Riders of off-road motorcycles with single-cylinder two-stroke engines change the piston often, and change the bearing between piston pin and connecting rod with it. We need this needle roller bearing as a service part. A mechanic oils it, puts it into the rod's eye by hand, holds the piston over it and pushes the pin through. It must stay in one piece with neither pin nor eye to support it, because a part lost into the crankcase wrecks the engine.

The pin and the eye are given. Both are ground and hardened to 58 to 64 HRC. There is no oil feed except the fuel's oil mist, which comes in at both ends of the eye and through a hole at its middle.

This is a middle-priced part: cost matters, but an early failure costs the customer an engine. We make about 30,000 a year. The maker is a medium-sized bearing works with assembly, cold forming, grinding, heat treatment, machining, moulding, presswork, surface finishing and welding. It buys steel, bronze and plastic stock and standard parts from the usual suppliers.

| Item | Target or limit |
| --- | --- |
| Piston pin, diameter | 18 mm |
| Rod's eye, diameter | 22 mm |
| Room between the piston's bosses | 22 mm |
| Radial clearance, pin and eye at nominal size | 0.003 to 0.015 mm |
| Peak load from the piston, every turn | 8 kN |
| Static load rating to ISO 76, for overloads | at least 15 kN |
| Rod's swing | 14.5° to each side, up to 9,000 times a minute |
| Service interval | 40 hours |
| Mass | at most 18 g |
| Handling | no loose parts before fitting |

**Design reasoning**

**Two millimetres between pin and eye**

The pin and the eye leave a radial space of (22 − 18) / 2 = 2 mm. The bearing must carry 8 kN at every turn in that space, and be rated for 15 kN.

One choice is to give the bearing its own rings. Two rings 0.5 mm thick would leave room for 1 mm rollers, and 24 of these, with 15 mm of contact, would be needed for 15 kN. The rings alone would weigh about 11 g of the 18 g allowed, and their thickness errors would add to a clearance band of only 0.012 mm. The pin and eye are already hard and ground, so I use them as the raceways and give the rollers the full 2 mm.

**Fifteen rollers, kept apart**

A full circle would hold 31 rollers, far more than the rating needs. But nothing would hold them before fitting, and neighbouring rollers would rub with their surfaces moving in opposite directions. A cage solves both problems, at the price of fewer rollers.

ISO 76 gives 44 × (1 − 2/20) × 15 rollers × 15 mm × 2 mm = 17.8 kN. Thirteen rollers would just reach 15 kN. Sixteen would thin the cage's bars to about 1.6 mm, which is slender to punch in strip 2 mm thick. Fifteen, at 24° apart, leaves bars of about 1.9 mm in the strip.

**A roller that doesn't dig in at its ends**

The rollers are 1.998 mm in diameter and 15.8 mm long, in 100Cr6 bearing steel hardened right through. With raceways at nominal size, that diameter leaves 0.004 mm of clearance. All rollers of one bearing lie within 0.002 mm below it, so that they share the load, and the clearance is at most 0.008 mm.

The most loaded roller takes about 5 × 8 / 15 = 2.67 kN, or 178 N per mm of its 15 mm line. Against the pin this gives √(178 × 113,000 / (π × 0.9)) = 2,670 MPa, under the 4,000 MPa on which the static rating rests. A straight roller would press much harder at its ends: I estimate 4,870 MPa. So the side falls away in a shallow arc over the last 2 mm, heading for a drop of 0.01 mm at the end face, before a 0.4 mm corner. The estimated peak is then 2,730 MPa, still to be tested.

**A cage that rides on the pin**

As the rod swings 14.5°, the rollers roll on the still pin and carry the cage 22 / (18 + 22) = 0.55 times as far, about 8° to each side.

The cage could be centred by its outside in the eye or by its bore on the pin. Riding on the pin leaves a gap round the outside, through which oil from the eye's hole can spread towards the ends. So I choose the pin: the bore is 18.1 mm and the outside 21.6 mm. With the cage hard over on the pin, its outside is still about 0.15 mm from the eye. The rollers stand proud of it inside and outside, so it carries none of the piston's load.

A recess 8.2 mm long and 0.45 mm deep takes oil round the middle. Two grooves, 1.3 mm wide and 0.4 mm deep, lie nearer the ends. In the middle the pockets widen from 2.1 to 2.3 mm on the pitch circle, which opens a way past each roller to the pin. Mist from the eye's ends enters by the gap round the end rings. Whether all this feeds enough oil isn't shown; the running test must settle it.

Each roller is guided along the last 3.9 mm at both ends of its pocket. It has about 0.09 mm of side play there, so it can skew only about a third of a degree. The pocket is 16 mm long and leaves 0.2 mm endwise.

**Holding the rollers without springing the cage**

The usual way is to form the retaining lips, harden the cage and snap the rollers in. That forces hardened bars apart; I estimate 350 MPa at the pocket's corners for each 0.01 mm of overlap a side. I want about 0.06 mm, so snapping loses.

Instead, the rollers go into open pockets and the lips are formed over them. The pocket's flanks point to the axis, so it is 1.90 mm wide at the bore by the guide faces, and a roller laid in from outside can't drop through. Each bar has two pads, and each pad starts with a ridge 0.3 mm high that stands 0.15 mm above the end rings. A hollow punch flattens the ridge and spreads its ends over the rollers, while a ribbed anvil raises the inner lips.

The finished gaps are 1.88 mm outside and 1.85 mm inside. They overlap the roller by 0.059 and 0.074 mm a side. The outer lip's edge lies 0.94 mm across and 0.65 mm out from the roller's centre, or 1.14 mm away, so a centred roller clears it by 0.14 mm. With all play taken up, about 0.07 mm remains at both inner and outer lips.

**From strip to ring**

A cage turned from tube needs its pockets pierced one by one round a curved wall: 450,000 indexed strokes a year. Flat strip can be punched in a die, then curled and butt-welded. That is quicker, and curling turns the punched flanks towards the axis, as the open pockets need. The price is one weld in each end ring.

The steel is 16MnCr5, whose low carbon suits curling and welding. After welding, a formed wheel grinds the pads, rings and rim chamfers. A lathe cuts the bore's chamfers, the narrow grooves and the last of the recess. The cage is then tumbled, carburised, quenched and tempered to 34 HRC, which is soft enough to stake. Its bore is ground, and manganese phosphate holds oil for running in.

The rollers are cropped from wire with their ends rounded in the die, then hardened, ground all over, polished and sorted. Their plain shape suits 450,000 a year. Strip and wire are bought; no finished part is.

**Putting it together**

1. Wash the cage and check it for burrs, cracks and bent bars.
2. Take 15 rollers from one gauge lot.
3. Set the cage on the anvil and lay a roller in each pocket, with a guard round the recess to hold the lower ones.
4. Stake one bar's two pads, index by 24°, and repeat for all 15 bars.
5. Shake the bearing, turn it between a plug gauge and a ring gauge, then oil and pack it.

**Check against the brief**

| Target | Verdict |
| --- | --- |
| 18 mm pin, 22 mm eye | Met: 18.002 mm under the rollers and 21.998 mm over them, at the largest roller |
| 22 mm between bosses | Met: 21.7 mm |
| Clearance 0.003 to 0.015 mm | Met: 0.004 to 0.008 mm, if sorting holds the 0.002 mm band |
| Peak load 8 kN | Static pressure met along the line: 2,670 of 4,000 MPa; fatigue not shown; end pressure to be tested |
| Static rating 15 kN | Met: 17.8 kN |
| Swing and speed | Free to turn, with no stop; running at 9,000 a minute to be tested |
| 40 hours | Not shown: life to be worked out for this swing, then tested |
| 18 g | Met: about 16 g, of which the rollers are 6 g |
| No loose parts | Met as drawn; to be tested on staked cages |
| Middle price | Not costed |

On life, 40 hours at 9,000 rpm is 21.6 million swings of 58° there and back, or 3.5 million full turns. A dynamic rating that I estimate at about 12 kN gives (12 / 8)^(10/3) = 3.9 million at a constant 8 kN. That is close. It also assumes that the load spreads round the pin, yet each roller sweeps only 16° of its 24° unless the cage creeps round. Before release I must work out the life without creep, from the engine's load through a whole turn, which the buyer has yet to give. If it falls short, the bearing needs longer or more rollers.

The weak spots come from my own choices:

- **Wear:** at 34 HRC the cage's bore and guide faces will wear sooner than fully hard ones. The 40-hour test must measure this; if they wear too far, they must be hardened locally and the pads left soft.
- **Staking:** the outer gap depends on the punch's friction, and I estimate 1.84 to 1.95 mm. I expect the inner gap to come out nearer 1.89 mm than 1.85, which would cut its overlap to 0.054 mm a side. The drawing allows only 1.85 to 1.91 mm outside and 1.82 to 1.88 mm inside, so this is still open. The punch must be oiled and its stop set on the first cages with a gauge, and the anvil's ribs reshaped until the inner gap is right too. Staking also swells the flanks under the pads, leaving an estimated 0.03 mm a side for the roller.
- **Punching:** the bars are slightly narrower than the strip is thick, so the die's stripper must hold them flat.
- **Coating:** 0.005 mm of phosphate cuts the cage's play on the pin from 0.10 to 0.09 mm.

design.py (build123d, millimetres) builds the pieces and their assembly, and ends with product, the parts list, where each made piece names the folder of its shop programs. Its other words: bodies: what moves as one, the first standing still; joints: a tree, each at 0 in the pose drawn; order: each copy with the way it comes from, and how far; show: about six seconds of the product at work; stands: false if it is held, hung or bolted down; set: formed after fitting; spins: how it spins; part_of: the larger machine; yearly: how many are made in a year; spec: the ratings, loads, sizes and flows of such a product.

FILE: design.py
"""Needle roller and cage assembly 18 x 22 x 22, for the small end of a two-stroke connecting rod."""

from math import cos, radians, sin

from build123d import *


# The raceways belong to the engine: an 18 mm piston pin and the rod's 22 mm eye.
# The load passes from one to the other through the rollers alone (ISO 76 gives a static rating of 17.8 kN).
PIN_D, EYE_D = 18, 22
PITCH_R = (PIN_D + EYE_D) / 4
COUNT = 15
STEP = 360 / COUNT
ROCK = 8  # degrees that the cage goes to each side as the rod swings

# Needle roller ISO 3096, 2 x 15.8, flat ends, grade 2
RADIAL_PLAY = 0.004  # the least, with pin and eye at their nominal sizes
ROLLER_D = (EYE_D - PIN_D - RADIAL_PLAY) / 2
GAUGE = 0.002  # all rollers of one bearing are sorted to lie within so much under that size
ROLLER_L, ROLLER_CORNER = 15.8, 0.4
END_RELIEF, END_RELIEF_L = 0.01, 2  # the side falls away in an arc to each end, which unloads the corners

# Cage
CAGE_OD, CAGE_W = 21.6, 21.7
CAGE_BORE = PIN_D + 0.1  # ground, and centres the cage on the pin
RIM_CHAMFER, BORE_CHAMFER = 0.3, 0.25
RECESS_L, RECESS_DEPTH, RECESS_RAMP, RECESS_ROOT = 8.2, 0.45, 0.3, 0.6  # round the middle of the bars
GROOVE_W, GROOVE_DEPTH, GROOVE_ROOT = 1.3, 0.4, 0.5  # beside each end ring
PAD_L = 1.2  # between recess and groove

# Pockets, with their widths on the pitch circle.
# They are punched in strip that is then curled and welded, so their flanks point to the axis
POCKET_L, POCKET_CORNER = 16, 0.2
GUIDE_W = 2.1  # between the guide faces, at both ends
RELIEF_W = 2.3  # oil way, in the middle

# Retaining lips. With the rollers in, each bar is staked at its two pads, between a hollow punch and a ribbed anvil.
# A ridge on each pad is pressed flat, and its ends spread over the rollers, which run clear of them at work
RIDGE_RISE = 0.15  # above the end rings, before staking
RIDGE_H, RIDGE_TOP, RIDGE_FOOT = 0.3, 0.3, 0.6  # narrow, so that it yields before the bar does
PAD_CROWN = 6  # the radius that the punch leaves on each pad
PAD_SINK = 0.01  # of its crest under the end rings
BAND_DEPTH = 0.05  # the anvil's mark in the bore, under each row of pads
LIP_L, LIP_CORNER = 1.1, 0.25
OUTER_GAP, INNER_GAP = 1.88, 1.85  # between the lips of a pocket, within 0.03
LIP_RISE = 0.65  # from the pitch circle out, or in, to the edge that catches the roller
LIP_SLOPE, LIP_ROOT = 35, 0.3  # from that edge back into the flank

OUT_R, BORE_R, END = CAGE_OD / 2, CAGE_BORE / 2, CAGE_W / 2
PAD_FROM = RECESS_L / 2
PAD_AT, GROOVE_AT = PAD_FROM + PAD_L / 2, PAD_FROM + PAD_L + GROOVE_W / 2
RECESS_R, GROOVE_R = OUT_R - RECESS_DEPTH, OUT_R - GROOVE_DEPTH
RIDGE_R = OUT_R + RIDGE_RISE
SHOULDER_R = RIDGE_R - RIDGE_H
RIDGE = [(SHOULDER_R, PAD_AT - RIDGE_FOOT / 2), (RIDGE_R, PAD_AT - RIDGE_TOP / 2),
         (RIDGE_R, PAD_AT + RIDGE_TOP / 2), (SHOULDER_R, PAD_AT + RIDGE_FOOT / 2)]
AXIS_HEIGHT = OUT_R


def pocket_outline(radius):
    """The corners of a pocket at that distance from the axis, as (across, along)."""
    quarter = [(RELIEF_W, PAD_FROM - RECESS_RAMP), (GUIDE_W, PAD_FROM), (GUIDE_W, POCKET_L / 2)]
    flank = [(width, -z) for width, z in reversed(quarter)] + quarter
    return [(side * width / 2 * radius / PITCH_R, side * z) for side in (1, -1) for width, z in flank]


def cage_blank(ridged=True):
    """The cage without lips: ridged as it takes its rollers, or with its pads pressed flat."""
    with BuildPart() as pocket:
        for radius in (BORE_R - 1, OUT_R + 1):
            with BuildSketch(Plane.YZ.offset(radius)) as window:
                Polygon(*pocket_outline(radius), align=None)
                rows = window.vertices().group_by(Axis.Y)
                fillet(rows[0] + rows[-1], POCKET_CORNER)
        loft(ruled=True)

    with BuildPart() as blank:
        with BuildSketch(Plane.XZ) as wall:
            Polygon((BORE_R, 0), (RECESS_R, 0), (RECESS_R, PAD_FROM - RECESS_RAMP),
                    (OUT_R, PAD_FROM), (OUT_R, END), (BORE_R, END), align=None)
            fillet(wall.vertices().group_by(Axis.Y)[1], RECESS_ROOT)
            chamfer(wall.vertices().group_by(Axis.Y)[-1].sort_by(Axis.X)[-1], RIM_CHAMFER)
            chamfer(wall.vertices().group_by(Axis.Y)[-1].sort_by(Axis.X)[0], BORE_CHAMFER)
            with Locations((GROOVE_R + GROOVE_ROOT, GROOVE_AT)):
                SlotOverall(GROOVE_W, 2 * GROOVE_ROOT, rotation=90, mode=Mode.SUBTRACT)
            if ridged:
                with Locations((RIDGE_R, PAD_AT)):
                    Rectangle(2 * RIDGE_H, 2 * PAD_L, mode=Mode.SUBTRACT)
                Polygon(*RIDGE, align=None)
            mirror(about=Plane.XZ)
        revolve(axis=Axis.Z)
        with PolarLocations(0, COUNT):
            add(pocket.part, mode=Mode.SUBTRACT)
    return blank.part


def make_cage():
    with BuildPart() as lips:
        for way, gap in ((1, OUTER_GAP), (-1, INNER_GAP)):
            with BuildSketch(Plane.YZ.offset(PITCH_R + way * LIP_RISE)) as plan:
                with GridLocations(gap + LIP_L, 2 * PAD_AT, 2, 2):
                    RectangleRounded(LIP_L, LIP_L, LIP_CORNER)
            extrude(amount=way * 2 * LIP_ROOT)  # past the wall; crowns and bands trim it
            extrude(plan.sketch, -way * LIP_ROOT, taper=LIP_SLOPE)

    with BuildPart() as cage:
        add(cage_blank(ridged=False))
        with PolarLocations(0, COUNT):
            add(lips.part)
        pad_rows = [Plane.XY.offset(end * PAD_AT) for end in (1, -1)]
        with BuildSketch(*pad_rows):  # the crowns
            Circle(OUT_R + 1)
            with PolarLocations(OUT_R - PAD_SINK - PAD_CROWN, COUNT, STEP / 2):
                Circle(PAD_CROWN, mode=Mode.SUBTRACT)
        extrude(amount=PAD_L, both=True, mode=Mode.SUBTRACT)
        with BuildSketch(*pad_rows):  # the bands
            Circle(BORE_R + BAND_DEPTH)
        extrude(amount=PAD_L / 2, both=True, mode=Mode.SUBTRACT)
    return cage.part


def make_needle_roller():
    radius, end = ROLLER_D / 2, ROLLER_L / 2
    with BuildPart() as roller:
        with BuildSketch(Plane.XZ) as half:
            with BuildLine():
                line = Polyline((radius - END_RELIEF, end), (0, end), (0, 0), (radius, 0), (radius, end - END_RELIEF_L))
                TangentArc(line @ 1, line @ 0, tangent=(0, 1))
            make_face()
            fillet(half.vertices().group_by(Axis.Y)[-1].sort_by(Axis.X)[-1], ROLLER_CORNER)
            mirror(about=Plane.XZ)
        revolve(axis=Axis.Z)
    return roller.part


if __name__ == "__main__":
    cage, roller = make_cage(), make_needle_roller()
    lying = Location((0, 0, AXIS_HEIGHT), (0, -90, 0))
    assembly = Compound(children=[
        lying * cage,  # Cage-1
        *[lying * place * roller for place in PolarLocations(PITCH_R, COUNT)],  # Needle roller
    ])

# Each roller's number, and the way from the axis to it
OUTWARD = {n + 1: [0, sin(radians(n * STEP)), cos(radians(n * STEP))] for n in range(COUNT)}


def turned(angle):
    """The cage gone so far round the piston pin, with each roller rolling on the pin."""
    return {"spin": angle, **{f"roller {n}": angle * PIN_D / ROLLER_D for n in OUTWARD}}


product = {
    "name": "Small-end needle roller and cage assembly 18 x 22 x 22",
    "yearly": 30000,
    "part_of": "two-stroke engine",
    "stands": False,  # at work it is held between the piston pin and the rod's eye
    "pieces": {
        # The cage's dark finish is manganese phosphate
        "Cage": {"folder": "cage", "material": "case-hardening steel 16MnCr5", "finish": "blackened steel", "set": True},
        "Needle roller": {"folder": "needle_roller", "material": "bearing steel 100Cr6", "finish": "#d8dadd polished steel"},
    },
    "bodies": {"cage": ["Cage-1"], **{f"roller {n}": [f"Needle roller-{n}"] for n in OUTWARD}},
    # A roller has no pivot: it is captive between the lips, and at work pin and eye locate it radially
    "joints": [{"name": f"roller {n}", "type": "hinge", "on": "cage", "moves": f"roller {n}",
                "at": [0, PITCH_R * y, AXIS_HEIGHT + PITCH_R * z], "axis": [1, 0, 0]}
               for n, (_, y, z) in OUTWARD.items()],
    # The cage does not spin by itself: the rod's eye rolls the rollers, and they carry it round the pin
    "spins": {"axis": [1, 0, 0], "at": [0, 0, AXIS_HEIGHT]},
    # Each roller is laid into its open pocket from outside; the lips are staked over it afterwards.
    "order": [{"put": ["Cage-1"]},
              *[{"put": [f"Needle roller-{n}"], "from": way, "travel": 2 * ROLLER_D} for n, way in OUTWARD.items()]],
    "show": [*[{"move": turned(angle), "seconds": 0.6} for angle in (ROCK, -ROCK, ROCK, -ROCK, 0)],
             {"move": turned(5 * STEP), "seconds": 3, "steady": True}],
    "spec": {"size": [CAGE_W, EYE_D, EYE_D], "grams": 16},
}
